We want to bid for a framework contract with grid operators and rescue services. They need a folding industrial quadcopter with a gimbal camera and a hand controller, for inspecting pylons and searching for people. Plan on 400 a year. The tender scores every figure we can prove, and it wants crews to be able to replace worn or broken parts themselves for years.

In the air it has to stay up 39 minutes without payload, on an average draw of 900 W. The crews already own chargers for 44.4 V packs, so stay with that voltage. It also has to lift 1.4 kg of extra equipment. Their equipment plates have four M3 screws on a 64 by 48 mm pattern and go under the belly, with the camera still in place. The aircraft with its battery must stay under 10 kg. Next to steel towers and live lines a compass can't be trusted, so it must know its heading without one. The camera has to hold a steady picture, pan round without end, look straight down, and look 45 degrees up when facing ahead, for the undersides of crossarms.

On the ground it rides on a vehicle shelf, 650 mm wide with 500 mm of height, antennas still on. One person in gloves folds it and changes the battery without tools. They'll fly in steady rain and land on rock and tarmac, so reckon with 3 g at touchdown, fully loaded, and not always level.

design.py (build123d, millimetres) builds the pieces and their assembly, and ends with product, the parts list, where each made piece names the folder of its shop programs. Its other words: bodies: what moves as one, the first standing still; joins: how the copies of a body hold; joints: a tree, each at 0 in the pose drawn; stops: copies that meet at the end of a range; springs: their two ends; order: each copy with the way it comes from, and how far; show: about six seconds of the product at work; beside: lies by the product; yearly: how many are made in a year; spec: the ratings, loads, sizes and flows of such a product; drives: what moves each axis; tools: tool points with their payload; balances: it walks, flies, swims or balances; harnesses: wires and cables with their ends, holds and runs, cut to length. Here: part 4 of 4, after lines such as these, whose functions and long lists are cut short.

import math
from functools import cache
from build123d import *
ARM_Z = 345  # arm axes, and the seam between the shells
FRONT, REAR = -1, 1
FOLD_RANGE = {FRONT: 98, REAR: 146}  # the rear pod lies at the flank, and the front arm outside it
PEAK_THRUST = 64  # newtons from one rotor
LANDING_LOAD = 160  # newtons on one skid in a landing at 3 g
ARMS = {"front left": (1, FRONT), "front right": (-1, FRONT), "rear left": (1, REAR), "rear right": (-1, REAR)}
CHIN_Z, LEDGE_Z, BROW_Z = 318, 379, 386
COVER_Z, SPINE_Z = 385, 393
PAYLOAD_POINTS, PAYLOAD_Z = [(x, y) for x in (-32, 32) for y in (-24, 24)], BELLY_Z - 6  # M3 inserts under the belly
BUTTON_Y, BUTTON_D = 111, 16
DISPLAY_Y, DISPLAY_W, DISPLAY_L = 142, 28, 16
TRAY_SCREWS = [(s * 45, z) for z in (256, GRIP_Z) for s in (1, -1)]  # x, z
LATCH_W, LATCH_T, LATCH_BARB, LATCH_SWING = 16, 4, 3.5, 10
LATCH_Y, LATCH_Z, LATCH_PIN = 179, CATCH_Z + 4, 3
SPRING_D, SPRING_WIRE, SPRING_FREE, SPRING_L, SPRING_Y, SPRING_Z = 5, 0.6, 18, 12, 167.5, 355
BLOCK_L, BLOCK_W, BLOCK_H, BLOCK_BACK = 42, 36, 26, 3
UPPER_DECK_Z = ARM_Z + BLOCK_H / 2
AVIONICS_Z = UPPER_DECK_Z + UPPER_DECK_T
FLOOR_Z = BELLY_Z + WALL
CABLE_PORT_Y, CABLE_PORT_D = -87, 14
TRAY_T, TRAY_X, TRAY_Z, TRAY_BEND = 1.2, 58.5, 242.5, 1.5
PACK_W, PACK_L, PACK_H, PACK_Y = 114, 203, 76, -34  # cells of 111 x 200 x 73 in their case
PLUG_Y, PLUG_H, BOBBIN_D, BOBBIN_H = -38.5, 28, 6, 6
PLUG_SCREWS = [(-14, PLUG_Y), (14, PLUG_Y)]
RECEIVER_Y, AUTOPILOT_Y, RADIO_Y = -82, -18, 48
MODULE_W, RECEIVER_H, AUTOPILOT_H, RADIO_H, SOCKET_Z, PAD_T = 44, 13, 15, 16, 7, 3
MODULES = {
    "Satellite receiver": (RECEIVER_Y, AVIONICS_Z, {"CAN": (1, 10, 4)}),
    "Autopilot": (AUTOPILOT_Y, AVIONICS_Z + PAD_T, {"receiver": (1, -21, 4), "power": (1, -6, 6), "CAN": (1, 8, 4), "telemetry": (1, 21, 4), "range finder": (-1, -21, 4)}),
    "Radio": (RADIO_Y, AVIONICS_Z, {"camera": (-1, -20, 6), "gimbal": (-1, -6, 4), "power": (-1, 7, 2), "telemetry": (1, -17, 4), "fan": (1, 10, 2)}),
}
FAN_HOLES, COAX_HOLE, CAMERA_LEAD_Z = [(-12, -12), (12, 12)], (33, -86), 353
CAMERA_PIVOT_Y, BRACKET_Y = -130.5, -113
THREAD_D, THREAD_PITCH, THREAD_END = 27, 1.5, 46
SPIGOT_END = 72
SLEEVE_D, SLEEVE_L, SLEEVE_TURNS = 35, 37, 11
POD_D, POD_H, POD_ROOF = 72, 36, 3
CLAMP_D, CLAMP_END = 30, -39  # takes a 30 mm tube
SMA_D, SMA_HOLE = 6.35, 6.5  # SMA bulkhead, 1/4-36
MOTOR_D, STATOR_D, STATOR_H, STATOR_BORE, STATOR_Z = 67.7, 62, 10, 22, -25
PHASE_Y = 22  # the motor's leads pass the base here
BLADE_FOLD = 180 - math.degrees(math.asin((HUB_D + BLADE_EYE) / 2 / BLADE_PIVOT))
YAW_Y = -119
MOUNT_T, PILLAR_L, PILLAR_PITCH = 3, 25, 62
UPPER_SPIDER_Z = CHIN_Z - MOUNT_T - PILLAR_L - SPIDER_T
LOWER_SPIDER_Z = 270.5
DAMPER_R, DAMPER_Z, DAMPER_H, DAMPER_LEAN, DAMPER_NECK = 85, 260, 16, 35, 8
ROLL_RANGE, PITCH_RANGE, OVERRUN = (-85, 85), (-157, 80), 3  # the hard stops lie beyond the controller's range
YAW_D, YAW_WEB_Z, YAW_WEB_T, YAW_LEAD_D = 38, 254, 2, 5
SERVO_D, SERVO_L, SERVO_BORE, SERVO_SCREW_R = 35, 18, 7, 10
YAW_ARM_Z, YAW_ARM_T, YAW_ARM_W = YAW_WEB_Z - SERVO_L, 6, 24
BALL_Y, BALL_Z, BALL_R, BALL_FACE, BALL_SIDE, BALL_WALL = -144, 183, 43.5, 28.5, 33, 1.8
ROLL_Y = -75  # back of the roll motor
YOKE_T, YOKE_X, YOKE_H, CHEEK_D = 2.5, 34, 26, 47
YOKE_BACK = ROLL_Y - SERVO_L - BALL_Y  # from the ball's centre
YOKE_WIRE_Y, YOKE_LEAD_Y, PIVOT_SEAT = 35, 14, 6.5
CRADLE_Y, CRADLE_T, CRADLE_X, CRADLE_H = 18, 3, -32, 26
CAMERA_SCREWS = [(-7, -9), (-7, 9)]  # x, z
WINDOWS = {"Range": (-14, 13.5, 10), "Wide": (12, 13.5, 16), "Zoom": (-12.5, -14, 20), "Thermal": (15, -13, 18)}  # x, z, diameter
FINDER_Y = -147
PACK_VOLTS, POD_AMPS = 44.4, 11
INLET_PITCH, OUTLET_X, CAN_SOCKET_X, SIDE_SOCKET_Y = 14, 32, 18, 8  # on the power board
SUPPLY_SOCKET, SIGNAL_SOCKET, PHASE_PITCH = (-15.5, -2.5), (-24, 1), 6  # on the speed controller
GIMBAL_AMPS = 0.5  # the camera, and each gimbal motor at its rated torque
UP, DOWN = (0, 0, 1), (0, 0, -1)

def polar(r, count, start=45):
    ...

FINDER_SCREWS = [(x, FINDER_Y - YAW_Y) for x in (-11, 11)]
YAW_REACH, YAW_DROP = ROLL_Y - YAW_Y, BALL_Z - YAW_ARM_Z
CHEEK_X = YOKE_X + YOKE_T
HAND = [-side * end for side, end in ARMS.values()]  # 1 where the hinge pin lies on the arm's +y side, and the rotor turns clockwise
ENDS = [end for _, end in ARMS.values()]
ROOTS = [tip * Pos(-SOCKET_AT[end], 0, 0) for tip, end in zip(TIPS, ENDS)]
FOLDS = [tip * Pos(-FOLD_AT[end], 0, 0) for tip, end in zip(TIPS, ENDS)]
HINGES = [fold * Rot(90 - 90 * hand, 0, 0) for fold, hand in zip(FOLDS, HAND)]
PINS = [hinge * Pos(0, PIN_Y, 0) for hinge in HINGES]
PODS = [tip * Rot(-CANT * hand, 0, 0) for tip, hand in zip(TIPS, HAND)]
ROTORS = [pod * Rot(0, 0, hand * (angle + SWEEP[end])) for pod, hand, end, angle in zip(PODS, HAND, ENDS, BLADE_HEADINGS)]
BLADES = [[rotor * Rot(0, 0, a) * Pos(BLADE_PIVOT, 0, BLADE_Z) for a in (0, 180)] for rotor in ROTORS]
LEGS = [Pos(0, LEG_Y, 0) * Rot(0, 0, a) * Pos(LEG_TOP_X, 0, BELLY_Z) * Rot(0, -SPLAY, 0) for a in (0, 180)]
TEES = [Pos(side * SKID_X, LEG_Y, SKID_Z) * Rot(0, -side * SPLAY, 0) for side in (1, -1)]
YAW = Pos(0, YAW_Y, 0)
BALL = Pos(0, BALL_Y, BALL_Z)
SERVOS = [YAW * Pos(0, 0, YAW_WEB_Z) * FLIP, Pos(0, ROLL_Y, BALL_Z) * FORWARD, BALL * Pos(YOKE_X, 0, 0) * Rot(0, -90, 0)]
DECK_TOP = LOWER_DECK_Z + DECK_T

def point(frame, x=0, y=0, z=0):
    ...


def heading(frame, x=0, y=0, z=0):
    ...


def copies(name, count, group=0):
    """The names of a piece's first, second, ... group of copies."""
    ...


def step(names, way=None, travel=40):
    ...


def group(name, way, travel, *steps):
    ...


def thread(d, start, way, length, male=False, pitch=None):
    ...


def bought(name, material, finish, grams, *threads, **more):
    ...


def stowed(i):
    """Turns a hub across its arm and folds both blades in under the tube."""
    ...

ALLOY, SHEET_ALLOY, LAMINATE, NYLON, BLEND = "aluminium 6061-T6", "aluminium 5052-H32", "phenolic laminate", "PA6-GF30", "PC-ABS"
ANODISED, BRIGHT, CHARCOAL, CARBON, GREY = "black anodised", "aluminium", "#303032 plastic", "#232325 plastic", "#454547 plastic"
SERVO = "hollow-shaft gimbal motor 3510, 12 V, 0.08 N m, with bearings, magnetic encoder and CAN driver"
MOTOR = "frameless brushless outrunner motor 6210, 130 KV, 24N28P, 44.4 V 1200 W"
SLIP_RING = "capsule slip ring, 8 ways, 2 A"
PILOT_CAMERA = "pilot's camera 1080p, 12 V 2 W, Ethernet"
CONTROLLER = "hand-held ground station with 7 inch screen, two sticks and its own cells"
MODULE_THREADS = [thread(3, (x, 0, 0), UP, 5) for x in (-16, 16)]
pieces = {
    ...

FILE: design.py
    "Wire grommet": bought("split push-in grommet for a 19 mm bore and a 6.5 mm bundle", "rubber EPDM", "black rubber", 1.8),
    "Cable bush": bought("push-in cable bush for a 16 mm hole", "rubber EPDM", "black rubber", 0.3),
    "Wire bush": bought("nylon cable bush 7 x 6 x 2.5", "PA6", "black plastic", 0.03),
    "Damper": bought("gimbal damper ball with pull tail, 20 mm, 8 mm necks", "silicone", "black rubber", 4.5),
    "Thermal pad": bought("thermal gap pad 21 x 9 x 3.5", "silicone", "grey rubber", 1.2),
    "Autopilot pad": bought("self-adhesive damping foam 40 x 54 x 3", "foam", "grey rubber", 2),
    "Motor stator": bought(MOTOR, "silicon steel", "steel", 92),
    "Motor windings": bought(MOTOR, "copper", "copper", 52),
    "Motor rotor": bought(MOTOR, "steel with neodymium magnets", "black paint", 44),
    "Antenna socket": bought("SMA bulkhead jack with coax pigtail", "brass", "gold", 3, thread(SMA_D, (0, 0, -2), UP, 10, True, 0.706)),
    "Antenna nut": bought("SMA panel nut 1/4-36", "brass", "gold", 0.4, thread(SMA_D, (0, 0, 0), UP, 2, False, 0.706)),
    "Satellite antenna": bought("helical GNSS antenna, SMA", "plastic over copper", CARBON, 18, thread(SMA_D, (0, 0, 2.5), UP, 6, False, 0.706)),
    "Radio antenna": bought("2.4 GHz stub antenna, SMA", "plastic over copper", CARBON, 12, thread(SMA_D, (0, 0, 2.5), UP, 6, False, 0.706)),
    "Battery pack": bought("smart lithium battery pack 12S 44.4 V 17 Ah, cased, with protection board, thermistor and output switch", "lithium polymer cells", "dark grey plastic", 2950,
                           *[thread(4, (x, PACK_L, z - TRAY_Z - TRAY_T), (0, -1, 0), 7) for x, z in TRAY_SCREWS]),
    "Battery plug": bought("blind-mate blade connector, flanged, anti-spark, 60 V 120 A", "PA6 and brass", "yellow plastic", 32, *[thread(3, (x, 0, 0), UP, 7) for x, _ in PLUG_SCREWS]),
    "Autopilot": bought("autopilot with two inertial units, barometer and compass, 5 V 2.5 W", "aluminium case", "grey anodised", 80),
    "Satellite receiver": bought("dual-antenna RTK GNSS receiver, CAN, 5 V 1 W", "aluminium case", "grey anodised", 35, *MODULE_THREADS),
    "Radio": bought("video and control radio air unit, 12 V 8 W", "aluminium case", "grey anodised", 75, *MODULE_THREADS, *[thread(3, (*p, RADIO_H), DOWN, 7) for p in FAN_HOLES]),
    "Fan": bought("cooling fan 3010 for the radio, 12 V 0.8 W", "PBT", "black plastic", 9),
    "Power button": bought("short panel push button 16 mm, momentary, raised, 3 A", "stainless steel 304", "stainless steel", 12, thread(BUTTON_D, (0, 0, 0), DOWN, 8, True, 1)),
    "Power button nut": bought("panel nut M16 x 1", "brass", "nickel", 2.4, thread(BUTTON_D, (0, 0, 0), UP, 3, False, 1)),
    "Display": bought("panel voltmeter 28 x 16, 7 to 60 V", "PC", "black plastic", 5),
    "Pilot camera": bought(PILOT_CAMERA, "aluminium case", GREY, 26, *[thread(2, (s * 15, 0, 0), (-s, 0, 0), 7) for s in (1, -1)]),
    "Pilot camera lens": bought(PILOT_CAMERA, "glass", "chrome", 1.3),
    "Range finder": bought("laser range finder, 5 V 0.4 W, serial", "PC", CARBON, 8, *[thread(3, (x, 0, 0), DOWN, 6) for x, _ in FINDER_SCREWS]),
    "Slip ring case": bought(SLIP_RING, "PC", "black plastic", 2),
    "Slip ring core": bought(SLIP_RING, "brass", "gold", 1),
    "Gimbal motor stator": bought(SERVO, "aluminium and copper", ANODISED, 24, *[thread(2.5, (*p, 0), UP, 5) for p in polar(SERVO_SCREW_R, 4)]),
    "Gimbal motor output": bought(SERVO, "aluminium and steel", ANODISED, 18, *[thread(2.5, (*p, SERVO_L), DOWN, 5) for p in polar(SERVO_SCREW_R, 4)]),
    "Camera block": bought("camera block with zoom, wide, thermal and range sensors and inertial board, 12 V 6 W", "magnesium and glass", "black plastic", 120, *[thread(2.5, (x, CRADLE_Y, z), (0, -1, 0), 5) for x, z in CAMERA_SCREWS]),
    **{f"{name} window": bought(f"coated optical window {d} x 0.7", "germanium" if name == "Thermal" else "glass", "#1c2a44 plastic" if d > 16 else "#24262b plastic", 0.4) for name, (_, _, d) in WINDOWS.items()},
    "Remote case": bought(CONTROLLER, BLEND, CHARCOAL, 1290),
    "Remote screen": bought(CONTROLLER, "glass", "#080c16 plastic", 90),
    "Remote stick": bought(CONTROLLER, "aluminium", BRIGHT, 3),
    "Remote antenna collar": bought(CONTROLLER, "brass", "nickel", 8),
    "Remote antenna": bought(CONTROLLER, "plastic over copper", CARBON, 24),
}

bodies = {"frame": ["Lower shell-1"]}
joins, joints, stops, drives = [], [], [], []
root_steps, arm_steps, motor_steps, propeller_steps = [], [], [], []

for i, name in enumerate(ARMS):
    n, hand, pod, rotor = i + 1, HAND[i], PODS[i], ROTORS[i]
    end, twin = ("Front", "Rear")[i // 2], i % 2 + 1
    out, up, down = heading(pod, x=1), heading(pod, z=1), heading(pod, z=-1)
    block, fork, sleeve, collar, housing = (f"{piece}-{n}" for piece in ("Root block", "Hinge fork", "Lock sleeve", "Tube collar", "Pod housing"))
    base, stator, ring, bell, shaft, hub = (f"{piece}-{n}" for piece in ("Motor base", "Motor stator", "Motor rotor", "Motor bell", "Motor shaft", "Propeller hub"))
    inner, tube = f"{end} inner tube-{twin}", f"{end} arm tube-{twin}"
    kinds = (("Front hinge tongue", "Red lens", "Red light board", "Satellite antenna"), ("Hinge tongue", "Green lens", "Green light board", "Radio antenna"))
    tongue, lens, light, antenna = (f"{piece}-{twin}" for piece in kinds[i // 2])
    pin_head, pin_tip = heading(PINS[i], z=1), heading(PINS[i], z=-1)
    bushes, outer_rings, inner_rings = (copies(piece, 2, i) for piece in ("Hinge bush", "Motor bearing outer ring", "Motor bearing inner ring"))
    blades, friction = copies("Propeller blade CW" if hand > 0 else "Propeller blade CCW", 2, i // 2), copies("Friction washer", 4, i)

    bodies[f"{name} arm"] = [
        tongue, tube, collar, housing, lens, light, antenna, base, stator, f"Wire grommet-{n + 4}", *bushes, *outer_rings,
        *[f"{piece}-{n}" for piece in ("Sleeve O-ring", "Tube pin", "Cant screw", "Pod clamp", "Antenna socket", "Antenna nut", "Speed controller", "Thermal pad", "Motor windings")],
        *copies("Collar screw", 2, i), *copies("Clamp screw", 2, i), *copies("Pod screw", 4, i), *copies("Speed controller screw", 4, i),
    ]
    bodies[f"{name} sleeve"] = [sleeve]
    bodies[f"{name} propeller"] = [bell, ring, shaft, hub, f"Wave washer-{n}", f"Shaft circlip-{n}", f"Hub plate-{n}", *inner_rings, *friction, *copies("Hub screw", 4, i), *copies("Pivot screw", 2, i), *copies("Pivot nut", 2, i)]
    joins += [
        [inner, block, "glue"], [inner, fork, "glue"], [tube, tongue, "glue"], [collar, tube, "clamp"], [housing, collar, "clamp"], [lens, housing, "glue"],
        [stator, base, "glue"], [ring, bell, "glue"], [shaft, bell, "press"],
        [f"Thermal pad-{n}", f"Speed controller-{n}", "glue"],  # by its own tack
        [f"Wire grommet-{n}", block, "press"], [f"Wire grommet-{n + 4}", housing, "press"], [f"Fork liner-{n}", fork, "glue"], [f"Tube pin-{n}", tongue, "glue"], [f"Shaft circlip-{n}", shaft, "snap"],
        *[[bush, tongue, "press"] for bush in bushes], *[[race, base, "glue"] for race in outer_rings], [light, lens, "glue"],
    ]
    joints += [
        {"name": f"{name} fold", "type": "hinge", "on": "frame", "moves": f"{name} arm", "at": point(PINS[i]), "axis": [0, 0, hand], "range": [0, FOLD_RANGE[ENDS[i]]],
         "after": {f"{name} lock": 360 * SLEEVE_TURNS, **stowed(i % 2), **stowed(i % 2 + 2)}, "holds_by": [bushes[1], fork]},  # by friction when folded; the sleeve locks it open
        # The sleeve runs off its thread after ten turns and stays captive on the tube.
        {"name": f"{name} lock", "type": "screw", "on": f"{name} arm", "moves": f"{name} sleeve", "at": point(FOLDS[i]), "axis": out, "pitch": THREAD_PITCH, "range": [0, 360 * SLEEVE_TURNS], "comes_out": True},
        {"name": f"{name} rotor", "type": "hinge", "on": f"{name} arm", "moves": f"{name} propeller", "at": point(pod, z=STATOR_Z), "axis": heading(pod, z=-hand)},
    ]
    stops += [{"joint": f"{name} fold", "at": at, "between": [tongue, fork]} for at in (0, FOLD_RANGE[ENDS[i]])]
    drives += [{"joint": f"{name} rotor", "by": [stator, ring], "rated": 0.8, "peak": 1.7, "speed": 5500 * 6}]
    for k, blade in enumerate(blades):
        bodies[f"{name} blade {k + 1}"] = [blade]
        joints += [{"name": f"{name} blade {k + 1} fold", "type": "hinge", "on": f"{name} propeller", "moves": f"{name} blade {k + 1}", "at": point(BLADES[i][k]), "axis": up,
                    "range": [-round(BLADE_FOLD), round(BLADE_FOLD)], "holds_by": [friction[2 * k], blade]}]

    fork_screws = copies("Fork screw", 4, i)
    root_steps += group(
        f"{name} root", UP, 40,
        step(block), step(f"Wire grommet-{n}", heading(pod, x=-1)), step(inner, out, 50), step(f"Root screw-{n}", UP),
        step(fork, out), step(fork_screws[:2], UP), step(fork_screws[2:], DOWN), step(f"Fork liner-{n}", out),
    )
    arm_steps += [
        *group(f"{name} tongue", out, 40, step(tongue), step(bushes[0], pin_head), step(bushes[1], pin_tip), step(f"Sleeve O-ring-{n}", out, 50)),
        step(f"Hinge pin-{n}", pin_head), step(f"Hinge disc spring-{n}", pin_tip), step(f"Hinge screw-{n}", pin_tip),
        step(sleeve, out, 70), step(tube, out), step(f"Tube pin-{n}", heading(HINGES[i], y=1)), step(collar, out, 50),
        step(copies("Collar screw", 2, i), heading(pod, y=1)),
        *group(f"{name} pod", out, 30, step(housing), step(f"Wire grommet-{n + 4}", heading(pod, x=-1)), step(lens, out), {"put": [light], "path": [heading(pod, x=-10), heading(pod, z=-40)]},
               step(f"Antenna socket-{n}", down, 50), step(f"Antenna nut-{n}", up)),
        step(f"Cant screw-{n}", down), step(f"Pod clamp-{n}", up), step(copies("Clamp screw", 2, i), up),
    ]
    motor_steps += [
        *group(
            f"{name} motor", down, 40,
            step(base), step([outer_rings[0], inner_rings[0]], up), step([outer_rings[1], inner_rings[1]], down), step([stator, f"Motor windings-{n}"], down),
            *group(f"{name} bell", down, 40, step(bell), step(shaft, down), step(ring, up)),
            step(f"Wave washer-{n}", up), step(f"Shaft circlip-{n}", up), step(f"Thermal pad-{n}", up), step(f"Speed controller-{n}", up), step(copies("Speed controller screw", 4, i), up),
        ),
        step(copies("Pod screw", 4, i), up, 50), step(antenna, up),
    ]
    propeller_steps += [
        *group(f"{name} blades", down, 30, step(hub), step(friction[::2], down), step(blades, down), step(friction[1::2], down), step(f"Hub plate-{n}", down),
               step(copies("Pivot screw", 2, i), down), step(copies("Pivot nut", 2, i), up)),
        step(copies("Hub screw", 4, i), down),
    ]

NOSEWARD, TAILWARD, LEFT, RIGHT = (0, -1, 0), (0, 1, 0), (1, 0, 0), (-1, 0, 0)
leg_steps = []
for i, tee in enumerate(TEES):
    leg, skid, halves, caps = f"Leg tube-{i + 1}", f"Skid tube-{i + 1}", copies("Tee half", 2, i), copies("Skid cap", 2, i)
    joins += [[f"Leg pin-{i + 1}", f"Leg socket-{i + 1}", "press"], [f"Leg socket-{i + 1}", leg, "clamp"], *[[half, leg, "clamp"] for half in halves], *[[half, skid, "glue"] for half in halves], *[[cap, skid, "press"] for cap in caps]]
    leg_steps += [
        *group(
            f"leg {i + 1}", heading(tee, z=-1), 40,
            step(skid), step(halves[0], TAILWARD, 190), step(leg, NOSEWARD), step(halves[1], NOSEWARD, 190),
            step(copies("Tee nut", 2, 2 * i), TAILWARD), step(copies("Tee screw", 2, 2 * i), NOSEWARD),
            step(copies("Tee nut", 2, 2 * i + 1), NOSEWARD), step(copies("Tee screw", 2, 2 * i + 1), TAILWARD), step(caps[0], NOSEWARD), step(caps[1], TAILWARD),
        ),
        step(f"Wing screw spacer-{i + 1}", heading(LEGS[i], y=1)), step(f"Wing screw-{i + 1}", heading(LEGS[i], y=1)),
    ]

WINDOW_COPIES = [f"{name} window-1" for name in WINDOWS]
REMOTE_COPIES = ["Remote case-1", "Remote screen-1", *copies("Remote stick", 2), *copies("Remote antenna collar", 2), *copies("Remote antenna", 2)]
STATOR_SCREWS, OUTPUT_SCREWS = ([copies(f"Gimbal {part} screw", 4, k) for k in range(3)] for part in ("stator", "output"))
GIMBAL_MOTORS = [[f"Gimbal motor stator-{n}", f"Gimbal motor output-{n}"] for n in (1, 2, 3)]
WIRE_BUSHES = {"Yaw arm-1": ["Wire bush-1"], "Yoke-1": ["Wire bush-2", *copies("Wire bush", 3, 1)], "Camera cradle-1": ["Wire bush-3"]}

bodies |= {
    "battery": ["Battery tray-1", "Battery pack-1", "Tail cap-1", "Latch keeper-1", "Latch pin-1", "Latch spring-1", "Battery handle-1", *copies("Tray screw", 2), *copies("Handle screw", 2), *copies("Latch screw", 2)],
    "latch": ["Battery latch-1"],
    "yaw arm": ["Yaw arm-1", *WIRE_BUSHES["Yaw arm-1"], "Slip ring core-1", "Gimbal motor output-1", "Gimbal motor stator-2", *OUTPUT_SCREWS[0], *STATOR_SCREWS[1]],
    "yoke": ["Yoke-1", *WIRE_BUSHES["Yoke-1"], "Gimbal motor output-2", "Gimbal motor stator-3", "Pitch pivot-1", "Pitch bearing inner ring-1",
             *copies("Pitch pivot screw", 2), *copies("Roll stop post", 2), *copies("Roll stop screw", 2), *copies("Yoke cover", 2), *copies("Yoke cover screw", 4), *OUTPUT_SCREWS[1], *STATOR_SCREWS[2]],
    "camera ball": ["Camera cradle-1", "Pitch stop pin-1", *WIRE_BUSHES["Camera cradle-1"], *copies("Ball seam screw", 4), "Camera block-1", "Gimbal motor output-3", "Pitch bearing outer ring-1", "Ball front shell-1", "Ball rear shell-1", *WINDOW_COPIES, *copies("Camera screw", 2), *copies("Ball shell screw", 2), *OUTPUT_SCREWS[2]],
}
joins += [
    *[[insert, "Upper shell-1", "press"] for insert in copies("Cover insert", 4)],  # knurled, and melted in with a hot tip
    *[[insert, "Lower shell-1", "press"] for insert in copies("Payload insert", 4)],
    *[[limiter, shell, "press"] for k, shell in enumerate(("Lower shell-1", "Upper shell-1")) for limiter in copies("Compression limiter", 8, k)],
    *[[nut, f"Bulkhead-{k + 1}", "press"] for k in (0, 1) for nut in copies("Clinch nut", 3, k)],  # the sheet flows into the nut's undercut
    *[[damper, spider, "snap"] for damper in copies("Damper", 4) for spider in ("Upper spider-1", "Lower spider-1")],  # buttoned in; the lower spider floats on them
    *[[dowel, "Yaw housing-1", "press"] for dowel in copies("Coupling dowel", 2)],
    *[[window, "Ball front shell-1", "glue"] for window in WINDOW_COPIES],
    # These are held by their adhesive backing
    ["Autopilot pad-1", "Upper deck-1", "glue"], ["Autopilot-1", "Autopilot pad-1", "glue"], ["Display-1", "Top cover-1", "glue"], ["Vent membrane-1", "Top cover-1", "glue"],
    *[[f"Slide tape-{n}", f"Bulkhead-{n}", "glue"] for n in (1, 2)], *[[buffer, "Lower shell-1", "glue"] for buffer in copies("Pack buffer", 2)],
    ["Slip ring case-1", "Yaw housing-1", "glue"], ["Slip ring core-1", "Gimbal motor output-1", "glue"],
    *[[bush, host, "glue"] for host, bushes in WIRE_BUSHES.items() for bush in bushes],
    ["Latch pin-1", "Latch keeper-1", "press"], ["Cable bush-1", "Mount plate-1", "press"], ["Pitch stop pin-1", "Camera cradle-1", "glue"], ["Pitch bearing outer ring-1", "Camera cradle-1", "glue"],
]
joints += [
    {"name": "battery", "type": "slide", "on": "frame", "moves": "battery", "at": [0, 0, TRAY_Z], "axis": TAILWARD, "range": [0, 200], "comes_out": True, "after": {"latch": LATCH_SWING}},
    {"name": "latch", "type": "hinge", "on": "battery", "moves": "latch", "at": [0, LATCH_Y, LATCH_Z], "axis": LEFT, "range": [0, LATCH_SWING]},
    {"name": "gimbal yaw", "type": "hinge", "on": "frame", "moves": "yaw arm", "at": point(SERVOS[0], z=SERVO_L / 2), "axis": UP},
    {"name": "gimbal roll", "type": "hinge", "on": "yaw arm", "moves": "yoke", "at": point(SERVOS[1], z=SERVO_L / 2), "axis": NOSEWARD, "range": ROLL_RANGE},
    {"name": "gimbal pitch", "type": "hinge", "on": "yoke", "moves": "camera ball", "at": point(BALL), "axis": RIGHT, "range": PITCH_RANGE},
]
stops += [{"joint": "latch", "at": at, "between": ["Battery latch-1", "Latch keeper-1"]} for at in (0, LATCH_SWING)]
stops += [{"joint": "gimbal roll", "at": at + math.copysign(OVERRUN, at), "between": [post, "Yaw arm-1"]} for at, post in zip(ROLL_RANGE, copies("Roll stop post", 2))]
stops += [{"joint": "gimbal pitch", "at": at + math.copysign(OVERRUN, at), "between": ["Pitch stop pin-1", "Yoke-1"]} for at in PITCH_RANGE]
drives += [{"joint": f"gimbal {axis}", "by": motor, "rated": 0.08, "peak": 0.15, "speed": 200} for axis, motor in zip(("yaw", "roll", "pitch"), GIMBAL_MOTORS)]

order = [
    step("Lower shell-1"),
    step(copies("Compression limiter", 8) + copies("Payload insert", 4), DOWN), {"put": copies("Pack buffer", 2), "path": [[0, 20, 0], [0, 0, 90]]},
    step(copies("Leg post", 2), UP, 120),
    *[s for k in (0, 1) for s in group(f"leg socket {k + 1}", DOWN, 40, step(f"Leg socket-{k + 1}"), step(f"Leg pin-{k + 1}", TAILWARD))],
    step(copies("Leg screw", 8), UP, 120),
    *group("battery plug", UP, 120, step("Battery plug-1"), step(copies("Plug mount", 2), DOWN)), step(copies("Plug screw", 2), DOWN),
    *[s for k in (0, 1) for s in group(f"bulkhead {k + 1}", UP, 120, step(f"Bulkhead-{k + 1}"), step(copies("Clinch nut", 3, k), DOWN), step(f"Slide tape-{k + 1}", (RIGHT, LEFT)[k]))],
    *group(
        "chassis", UP, 60,
        step("Lower deck-1"), step(copies("Standoff", 4) + copies("Ledge standoff", 2), UP), step(copies("Standoff screw", 6), DOWN),
        step(copies("Standoff", 4, 1), DOWN), step(copies("Standoff screw", 2, 3), UP), *root_steps, step(copies("Deck screw", 8), DOWN),
        *group(
            "pilot camera", UP, 50,
            step("Camera bracket-1"),
            *group("shroud", NOSEWARD, 40, step("Camera shroud-1"), step(["Pilot camera-1", "Pilot camera lens-1"], NOSEWARD), step("Trunnion spacer-1", LEFT), step("Trunnion spacer-2", RIGHT)),
            step("Trunnion screw-1", LEFT), step("Trunnion screw-2", RIGHT),
        ),
        step(copies("Bracket screw", 2), UP, 50),
    ),
    step(copies("Bulkhead screw", 6) + copies("Leg post screw", 2), UP), step(copies("Shell screw", 8), DOWN), step("Power board-1", UP), step(copies("Power board screw", 4), UP),
    *arm_steps,
    *group(
        "avionics", UP, 40,
        step("Upper deck-1"), step(["Autopilot pad-1", "Satellite receiver-1", "Radio-1"], UP), step(copies("Module screw", 4), DOWN),
        step(["Autopilot-1", "Fan-1"], UP), step(copies("Fan screw", 2), UP),
    ),
    step(copies("Deck screw", 8, 1), UP),
    *motor_steps,
    *leg_steps,
    *group(
        "mount", DOWN, 30,
        step("Mount plate-1"), step(["Range finder-1", "Cable bush-1", *copies("Pillar", 4)], DOWN), step(copies("Range finder screw", 2) + copies("Pillar top screw", 4), UP),
    ),
    step(copies("Mount screw", 4), DOWN),
    *group("upper spider", DOWN, 20, step("Upper spider-1"), step(copies("Catch post", 2), DOWN), step(copies("Catch screw", 2), UP)), step(copies("Pillar foot screw", 4), DOWN),
    *[step(f"Damper-{k + 1}", heading(Rot(0, 0, 45 + 90 * k) * Rot(0, DAMPER_LEAN, 0), z=-1), 25) for k in range(4)],
    *group("lower spider", DOWN, 40, step("Gimbal socket-1"), step("Coupling O-ring-1", UP), step("Lower spider-1", UP), step(copies("Gimbal socket screw", 4), UP)),
    step(copies("Catch washer", 2), DOWN), step(copies("Catch screw", 2, 1), DOWN),
    *group(
        "gimbal", DOWN, 40,
        step("Yaw housing-1"), step(copies("Coupling dowel", 2), UP), step("Coupling ring-1", DOWN), step(GIMBAL_MOTORS[0], DOWN), step(STATOR_SCREWS[0], UP),
        step(["Slip ring case-1", "Slip ring core-1"], UP), step("Yaw arm-1", DOWN), step("Wire bush-1", DOWN), step(OUTPUT_SCREWS[0], DOWN),
        *group(
            "yoke", NOSEWARD, 70,
            step("Yoke-1"), step("Wire bush-2", TAILWARD), step(copies("Wire bush", 3, 1), LEFT), step(GIMBAL_MOTORS[1], TAILWARD), step(OUTPUT_SCREWS[1], NOSEWARD),
            step(copies("Roll stop post", 2), TAILWARD), step(copies("Roll stop screw", 2), NOSEWARD),
            *group(
                "ball", NOSEWARD, 80,
                step("Camera cradle-1"), step("Wire bush-3", LEFT), step(GIMBAL_MOTORS[2], LEFT), step(OUTPUT_SCREWS[2], RIGHT, 20), step(["Pitch bearing outer ring-1", "Pitch bearing inner ring-1"], RIGHT),
                step("Camera block-1", NOSEWARD, 50), step(copies("Camera screw", 2), TAILWARD), step("Ball rear shell-1", TAILWARD), step(copies("Ball shell screw", 2), TAILWARD),
            ),
            step(STATOR_SCREWS[2], LEFT), step("Pitch pivot-1", RIGHT), step(["Pitch stop pin-1", *copies("Pitch pivot screw", 2)], RIGHT),
        ),
        step(STATOR_SCREWS[1], TAILWARD), step("Ball front shell-1", NOSEWARD), step(copies("Ball seam screw", 4), TAILWARD), step(WINDOW_COPIES, NOSEWARD),
        *[s for k, way in enumerate((LEFT, RIGHT)) for s in (step(f"Yoke cover-{k + 1}", way), step(copies("Yoke cover screw", 2, k), way))],
    ),
    step(copies("Port plug", 2), UP),
    *group("roof", UP, 70, step("Upper shell-1"), step(copies("Cover insert", 4) + copies("Compression limiter", 8, 1), UP), step("Nose hood-1", UP), step(copies("Hood screw", 4), DOWN, 50)),
    step(copies("Shell screw", 8, 1) + copies("Ledge screw", 2), UP),
    *group("cover", UP, 40, step("Top cover-1"), step(["Power button-1", "Display-1"], UP), step(["Power button nut-1", "Vent membrane-1"], DOWN)),
    step(copies("Cover screw", 4), UP),
    *propeller_steps,
    *group(
        "battery", TAILWARD, 220,
        step("Tail cap-1"), *group("latch", NOSEWARD, 50, step("Latch keeper-1"), step("Latch spring-1", UP), step("Battery latch-1", UP), step("Latch pin-1", LEFT)),
        step(copies("Latch screw", 2), NOSEWARD), step("Battery tray-1", NOSEWARD), step("Battery pack-1", NOSEWARD, 220),
        step(["Battery handle-1", *copies("Tray screw", 2)], TAILWARD), step(copies("Handle screw", 2), TAILWARD, 50),
    ),
    step(REMOTE_COPIES, UP),
]


# ---- Wiring
# Pack, 44.4 V, 47 A, 111 A at peak: battery plug to the power board, whose four XT30 outlets give each pod's speed controller 11 A, 27 A at peak.
# 12 V, 3.5 A, from the power board: by a 1.5 A fuse the radio, which feeds its fan and the pilot's camera; by a fast 2 A fuse the gimbal,
#   whose camera and three motors take 0.5 A each; the slip ring passes 1.5 A of that. A payload has its own outlet, 44.4 V behind a 3 A fuse.
# 5 V, 3 A, from the power board: the autopilot, which feeds the satellite receiver and the range finder.
# The autopilot commands the speed controllers over CAN; the camera block commands the gimbal motors over a CAN of its own.
# The power button works the pack's output switch, and so cuts every drive.


def lead(copy, at, out, **more):
    return {"on": copy, "by": "lead", "at": list(at), "out": out, **more}


def plug(copy, kind, at, out, row=TAILWARD, **more):
    return {"on": copy, "by": kind, "at": list(at), "out": out, "row": row, **more}


def port(module, name):
    """The plug in one of a module's sockets."""
    y, z, sockets = MODULES[module]
    side, along, ways = sockets[name]
    return plug(f"{module}-1", f"JST GH {ways}", (side * MODULE_W / 2, y + along, z + SOCKET_Z), (side, 0, 0), keyed=f"label: {name}")


def outlet(ref, **more):
    return {"board": "Power board-1", "ref": ref, "keyed": f"label: {ref}", **more}


def inline(mate, out):
    """Half of the plug pair between the mount's pillars, at which the gimbal comes off."""
    return {"by": "JST PA 6", "at": [0, YAW_Y + 9, UPPER_SPIDER_Z + 4], "out": out, "row": TAILWARD, "mates": mate}


def cores(a, b, nets, size="AWG28 silicone", amps=0.1, first=(1, 1)):
    """Wires pin for pin between two ends; a dash leaves a pin empty. The PTFE wires, which run in the open, are all black."""
    supplies, wires = {"+12V": "red", "+5V": "red", "METER": "red", "GND": "black"}, []
    for k, net in enumerate(nets.split()):
        rail = net.split(">")[-1]
        colour = "black" if "PTFE" in size else supplies.get(rail, ("white", "blue", "yellow", "green")[k % 4])
        if net != "-":
            wires.append([net, f"{a}.{first[0] + k}", f"{b}.{first[1] + k}", f"{size} {colour}", amps if rail in supplies else 0.05])
    return wires


def pairs(a, b, size, first=(1, 1)):
    """Ethernet, as two twisted pairs of 100 ohm."""
    return [
        {"kind": f"2x{size} twisted pair robot cable", "d": {0.03: 0.9, 0.08: 1.4}[size], "from": a, "to": b, "cores": [[way + sign, str(first[0] + 2 * k + n), str(first[1] + 2 * k + n), colour, 0.05] for n, (sign, colour) in enumerate((("+", "white"), ("-", mark)))]}
        for k, (way, mark) in enumerate((("TX", "orange"), ("RX", "green")))
    ]


def tape(copy, at, along=TAILWARD, **more):
    return {"by": "tape", "on": copy, "at": list(at), "along": along, **more}


def bond(*place, **more):
    """A bead of silicone adhesive over the bundle."""
    return {**tape(*place, **more), "by": "glue"}


def jumper(name, a, b, nets, *way, size="AWG28 silicone", amps=0.1, after="@avionics", **holds):
    return {"name": name, "after": after, "ends": {"a": a, "b": b}, "holds": holds, "runs": [{"via": ["a", *way, "b"], "cover": "twisted"}], "wires": cores("a", "b", nets, size, amps)}


SERVO_BUS = "+12V GND CANH CANL"
ARM_LENGTHS = {FRONT: (50, 68, 62, 348), REAR: (83, 98, 98, 330)}  # supply, CAN, coax, trunk
harnesses = []

for i, (name, (side, end)) in enumerate(ARMS.items()):
    n, pod, fold, driver = i + 1, PODS[i], FOLDS[i], f"Speed controller-{i + 1}"
    supply, bus, coax, trunk = ARM_LENGTHS[end]
    if end == FRONT:
        jack = plug("Satellite receiver-1", "U.FL", (side * 13, COAX_HOLE[1], AVIONICS_Z + RECEIVER_H), UP, exit=(side, 0, 0))
        coax_way = [[side * COAX_HOLE[0], COAX_HOLE[1], z] for z in (UPPER_DECK_Z, AVIONICS_Z + 6)]
    else:
        jack = plug("Radio-1", "U.FL", (side * 17, RADIO_Y + 23, AVIONICS_Z + RADIO_H), UP, LEFT, exit=TAILWARD)
        coax_way = [[side * 32, 96, ARM_Z + 3], [side * 19, 94, AVIONICS_Z + 2]]
    harnesses += [
        {
            "name": f"{name} arm", "after": "Deck screw-16",
            "ends": {
                "supply": outlet(f"J{2 + i}", fitted_in_place=True), "bus": outlet(f"J{6 + i}"), "jack": {**jack, "keyed": "by its length"},
                "drive": {"board": driver, "ref": "J1", "exit": heading(pod, x=1), "fitted_in_place": True}, "signal": {"board": driver, "ref": "J2"},
                "antenna": lead(f"Antenna socket-{n}", point(pod, z=POD_H / 2 - POD_ROOF - 4), heading(pod, z=-1)),
            },
            "holds": {
                "root": {"by": f"Wire grommet-{n}", "at": point(ROOTS[i], 1.5 - BLOCK_BACK - BLOCK_L), "along": heading(fold, x=1)},
                "pod": {"by": f"Wire grommet-{n + 4}", "at": point(pod, CLAMP_END + 1.5), "along": heading(fold, x=1)},
            },
            "runs": [
                ["supply", supply, "root"], {"via": ["bus", bus, "root"], "cover": "twisted"}, ["root", coax, *coax_way, "jack"],
                {"via": ["root", trunk, point(fold), point(fold, SPIGOT_END), "pod"], "cover": "braid"},
                # The loops in the pod let the motor down far enough to be unplugged.
                ["pod", 85, point(pod, -24, -10, 2), point(pod, -8, -21, 4), point(pod, 6, -12, 4), "drive"], {"via": ["pod", 85, point(pod, -22, 14, 2), point(pod, -4, 20, 6), point(pod, -12, 9, 11), "signal"], "cover": "twisted"},
                ["pod", 46, point(pod, -22, 8, 7), point(pod, -8, 6, 1), "antenna"],
            ],
            "wires": [
                ["VBAT", "supply.2", "drive.2", "AWG16 silicone red", POD_AMPS], ["GND", "supply.1", "drive.1", "AWG16 silicone black", POD_AMPS],
                *cores("bus", "signal", "CANH CANL"),
            ],
            "cables": [{"kind": "coax", "d": 1.13, "from": "jack", "to": "antenna"}],
        },
        {
            "name": f"{name} light", "after": f"@{name} pod",
            "ends": {"light": {"board": f"{'Red' if end == FRONT else 'Green'} light board-{i % 2 + 1}", "ref": "J1", "out": heading(pod, x=-1)}, "drive": {"board": driver, "ref": "J4"}},
            "runs": [{"via": ["light", 72, point(pod, 14, -6, 10), point(pod, 6, -22, 6), "drive"], "cover": "twisted"}],
            "wires": cores("light", "drive", "LAMP_A LAMP_K", "AWG30 silicone"),
        },
        {
            "name": f"{name} motor leads", "after": driver,
            "ends": {
                "motor": lead(f"Motor windings-{n}", point(pod, 0, PHASE_Y, STATOR_Z + 2), heading(pod, z=1), row=heading(pod, x=1), pitch=PHASE_PITCH),
                "drive": {"board": driver, "ref": "J3", "out": heading(pod, z=-1)},
            },
            "runs": [["motor", 10, "drive"]],
            "wires": [[f"PHASE_{phase}", f"motor.{k + 1}", f"drive.{k + 1}", "AWG16 PTFE black", POD_AMPS] for k, phase in enumerate("UVW")],
        },
    ]

PLUG_TOP, RING_TOP = FLOOR_Z + BOBBIN_H + PLUG_H, YAW_WEB_Z + YAW_WEB_T + 3
ARM_FRAME = YAW * Pos(0, 0, YAW_ARM_Z)
harnesses += [
    {
        "name": "battery leads", "after": "Power board-1",
        "ends": {"plug": lead("Battery plug-1", (0, PLUG_Y, PLUG_TOP), UP, row=RIGHT, pitch=INLET_PITCH), "board": outlet("J1", out=DOWN)},
        "runs": [["plug", 70, "board"]],
        "wires": [["PACK", "plug.1", "board.1", "AWG8 silicone red", 4 * POD_AMPS + 3], ["GND", "plug.2", "board.2", "AWG8 silicone black", 4 * POD_AMPS + 3]],
    },
    jumper("power button", lead("Battery plug-1", (16, PLUG_Y, PLUG_TOP), UP, row=TAILWARD), plug("Power button-1", "JST GH 2", (0, BUTTON_Y, SPINE_Z - 13), DOWN, LEFT), "KEY GND",
           70, (15, PLUG_Y, DECK_TOP - 4), "slot", 83, "deck", 115, (14, 104, DECK_TOP + 4), (0, 104, AVIONICS_Z),
           after="@chassis", slot=tape("Lower deck-1", (15, -27, DECK_TOP + 1.1)), deck=tape("Lower deck-1", (10, 55, DECK_TOP + 1.1))),
    jumper("display", outlet("J14"), plug("Display-1", "JST GH 3", (0, DISPLAY_Y, SPINE_Z - 6), DOWN, LEFT), "METER - GND", 145, (-14, 100, ARM_Z), (-20, 128, ARM_Z + 8), (-12, 134, LEDGE_Z - 7)),
    jumper("autopilot power", outlet("J10"), port("Autopilot", "power"), "+5V +5V SCL SDA GND GND", 65, (57, -15, AVIONICS_Z), amps=0.4),
    jumper("autopilot CAN", outlet("J11"), port("Autopilot", "CAN"), "- CANH CANL GND", 65, (57, 0, AVIONICS_Z)),
    jumper("satellite receiver", port("Autopilot", "receiver"), port("Satellite receiver", "CAN"), "+5V CANH CANL GND", 55, (42, -55, AVIONICS_Z + 9), amps=0.2),
    jumper("telemetry", port("Autopilot", "telemetry"), port("Radio", "telemetry"), "- TX>RX RX>TX GND", 50, (40, 17, AVIONICS_Z + 9)),
    jumper("radio power", outlet("J13"), port("Radio", "power"), "RADIO_12V>+12V GND", 85, (-58, 28, UPPER_DECK_Z), amps=0.9),
    jumper("fan", lead("Fan-1", (15, RADIO_Y - 8, AVIONICS_Z + RADIO_H + 2), LEFT), port("Radio", "fan"), "+12V GND", 37, (32, RADIO_Y + 1, AVIONICS_Z + 11)),
    jumper("pilot camera", lead("Pilot camera-1", (0, CAMERA_PIVOT_Y + 10, CAMERA_LEAD_Z), TAILWARD, row=LEFT), port("Radio", "camera"), "+12V - - - - GND",
           128, (0, -104, CAMERA_LEAD_Z), (-12, -66, CAMERA_LEAD_Z), (-31, -45, UPPER_DECK_Z), "flank", 52, (-36, 20, AVIONICS_Z + 7),
           amps=0.2, flank=tape("Autopilot-1", (-MODULE_W / 2 - 1.5, -8, AVIONICS_Z + 9))) | {"cables": pairs("a", "b", 0.08, (2, 2))},
    jumper("range finder", lead("Range finder-1", (0, FINDER_Y + 7, CHIN_Z - 12), TAILWARD, row=LEFT), port("Autopilot", "range finder"), "+5V TX>RX RX>TX GND",
           38, "plate", 148, (3, CABLE_PORT_Y, CHIN_Z + 2), (3, CABLE_PORT_Y, DECK_TOP), (-20, -70, DECK_TOP + 6), (-48, -56, ARM_Z), (-42, -42, AVIONICS_Z + 7),
           size="AWG28 PTFE", after="@mount", plate=tape("Mount plate-1", (3, -104, CHIN_Z - MOUNT_T - 1.2))),
    {
        "name": "gimbal feed", "after": "@mount",
        "ends": {"drop": inline("gimbal lead.drop", UP), "supply": outlet("J12"), "video": port("Radio", "gimbal")},
        "holds": {"fork": tape("Lower deck-1", (-57, -42, DECK_TOP + 1.6))},
        "runs": [
            {"via": ["drop", 136, [-3, CABLE_PORT_Y, CHIN_Z - 5], [-3, CABLE_PORT_Y, DECK_TOP], [-30, -66, DECK_TOP + 3], "fork"], "cover": "braid"},
            {"via": ["fork", 45, "supply"], "cover": "twisted"}, {"via": ["fork", 120, [-64, 10, ARM_Z], [-46, 38, AVIONICS_Z + 5], "video"], "cover": "twisted"},
        ],
        "wires": cores("supply", "drop", "GIMBAL_12V>+12V GND", "AWG24 PTFE", 4 * GIMBAL_AMPS),
        "cables": pairs("video", "drop", 0.08, (1, 3)),
    },

    {
        "name": "gimbal lead", "after": "@gimbal",
        "ends": {"ring": lead("Slip ring case-1", (0, YAW_Y, RING_TOP), UP, row=TAILWARD), "drop": inline("gimbal feed.drop", DOWN)},
        "runs": [{"via": ["ring", 35, [0, YAW_Y, LOWER_SPIDER_Z], "drop"], "cover": "twisted"}],
        "wires": cores("ring", "drop", "+12V GND", "AWG24 PTFE", 4 * GIMBAL_AMPS),
        "cables": pairs("ring", "drop", 0.08, (3, 3)),
    },
    {
        "name": "yaw motor", "after": "Slip ring case-1",
        "ends": {"ring": lead("Slip ring case-1", (3, YAW_Y, RING_TOP), UP, row=TAILWARD), "motor": plug("Gimbal motor stator-1", "solder", (SERVO_SCREW_R, YAW_Y, YAW_WEB_Z), UP, pitch=0.8)},
        "runs": [["ring", 25, [7, YAW_Y, RING_TOP + 8], "motor"]],
        "wires": cores("ring", "motor", SERVO_BUS, "AWG28 PTFE", GIMBAL_AMPS),
    },
    {
        "name": "gimbal", "after": STATOR_SCREWS[1][0],
        "ends": {
            "ring": lead("Slip ring core-1", (0, YAW_Y, RING_TOP - 22), DOWN, row=LEFT),
            "roll": plug("Gimbal motor stator-2", "solder", (0, ROLL_Y - 4, BALL_Z + SERVO_D / 2), UP, LEFT, pitch=1),
            "pitch": plug("Gimbal motor stator-3", "solder", point(BALL, YOKE_X, YOKE_LEAD_Y), LEFT, UP, pitch=1),
            "camera": plug("Camera block-1", "JST SH 8", point(BALL, 2), LEFT, UP, fitted_in_place=True),
        },
        "holds": {
            "arm": bond("Yaw arm-1", point(ARM_FRAME, 0, 17, 1.6 - YAW_ARM_T), after="Yaw arm-1"),
            "elbow": bond("Yaw arm-1", point(ARM_FRAME, 0, 35, -17.7), (0, 1, -1), after="Yaw arm-1"),
            "yoke": bond("Yoke-1", point(BALL, 22, YOKE_BACK - YOKE_T - 1.4), LEFT, after="Yoke-1"),
            "cheek": bond("Yoke-1", point(BALL, CHEEK_X + 1.6, 27), NOSEWARD),
        },
        "runs": [
            ["ring", 21, "arm", 25, "elbow", 85, point(ARM_FRAME, 0, YAW_REACH + 1.4, YAW_DROP + 18), point(ARM_FRAME, 0, YAW_REACH + 1.4, YAW_DROP + 5), point(SERVOS[1], z=4), point(SERVOS[1], z=SERVO_L + 2), "yoke",
             29, point(BALL, YOKE_X, YOKE_WIRE_Y), "cheek", 65, point(BALL, CHEEK_X + 3, 14, 4), point(BALL, CHEEK_X + 3, 5), point(BALL, YOKE_X), "camera"],
            ["elbow", 19, "roll"], ["cheek", 16, "pitch"],
        ],
        "wires": [
            *cores("ring", "camera", "+12V GND", "AWG30 PTFE", GIMBAL_AMPS), *cores("ring", "roll", "+12V GND", "AWG28 PTFE", 2 * GIMBAL_AMPS), *cores("roll", "pitch", "+12V GND", "AWG30 PTFE", GIMBAL_AMPS),
            *[wire for a, b in (("ring", "roll"), ("roll", "pitch"), ("pitch", "camera")) for wire in cores(a, b, "- - CANH CANL", "AWG32 PTFE")],
        ],
        "cables": pairs("ring", "camera", 0.03, (5, 5)),
    },
]


def spin(degrees):
    return {f"{name} rotor": degrees for name in ARMS}


PACKED = {f"{name} lock": 360 * SLEEVE_TURNS for name in ARMS}
PACKED |= {joint: value + spin(4680).get(joint, 0) for i in range(4) for joint, value in stowed(i).items()}
LOADS = [{"on": f"Pod housing-{n}", "newtons": PEAK_THRUST, "way": UP, "at": point(PODS[n - 1])} for n in (1, 3)]
LOADS += [{"on": "Skid tube-1", "newtons": LANDING_LOAD, "way": UP, "at": point(TEES[0])}]

product = {
    "name": "Industrial quadcopter drone with gimbal camera",
    "yearly": 400,
    "pieces": pieces,
    "bodies": bodies,
    "joins": joins,
    "joints": joints,
    "stops": stops,
    "springs": [{"copy": "Latch spring-1", "from": ["battery", [0, SPRING_Y, SPRING_Z]], "to": ["latch", [0, SPRING_Y, SPRING_Z + SPRING_L]]}],
    "drives": drives,
    # The gimbal carries only its camera; the inserts under the belly take the payload.
    "tools": [{"on": "Camera block-1", "at": point(BALL, y=-23), "payload_kg": 0}, {"on": "Lower shell-1", "at": [0, 0, PAYLOAD_Z], "payload_kg": 1.4}],
    "balances": True,  # it flies
    "beside": REMOTE_COPIES,
    "harnesses": harnesses,
    "order": order,
    "show": [
        {"move": {**spin(1080), "gimbal yaw": 70, "gimbal pitch": -45}, "seconds": 1.3, "steady": True},
        {"move": {**spin(2520), "gimbal yaw": -70, "gimbal pitch": -90, "gimbal roll": 25}, "seconds": 1.4, "steady": True},
        {"move": {**spin(3960), "gimbal yaw": 0, "gimbal pitch": 30, "gimbal roll": -25}, "seconds": 1.4, "steady": True},
        {"move": {**spin(4680), "gimbal pitch": 0, "gimbal roll": 0}, "seconds": 0.7, "steady": True},
        {"move": PACKED, "seconds": 0.8},
        {"move": {"rear left fold": FOLD_RANGE[REAR], "rear right fold": FOLD_RANGE[REAR]}, "seconds": 0.9},
        {"move": {"front left fold": FOLD_RANGE[FRONT], "front right fold": FOLD_RANGE[FRONT]}, "seconds": 0.7},
    ],
    "spec": {"grams": 10650, "volts": PACK_VOLTS, "watts": 900, "run_hours": 0.65, "loads": LOADS},
}
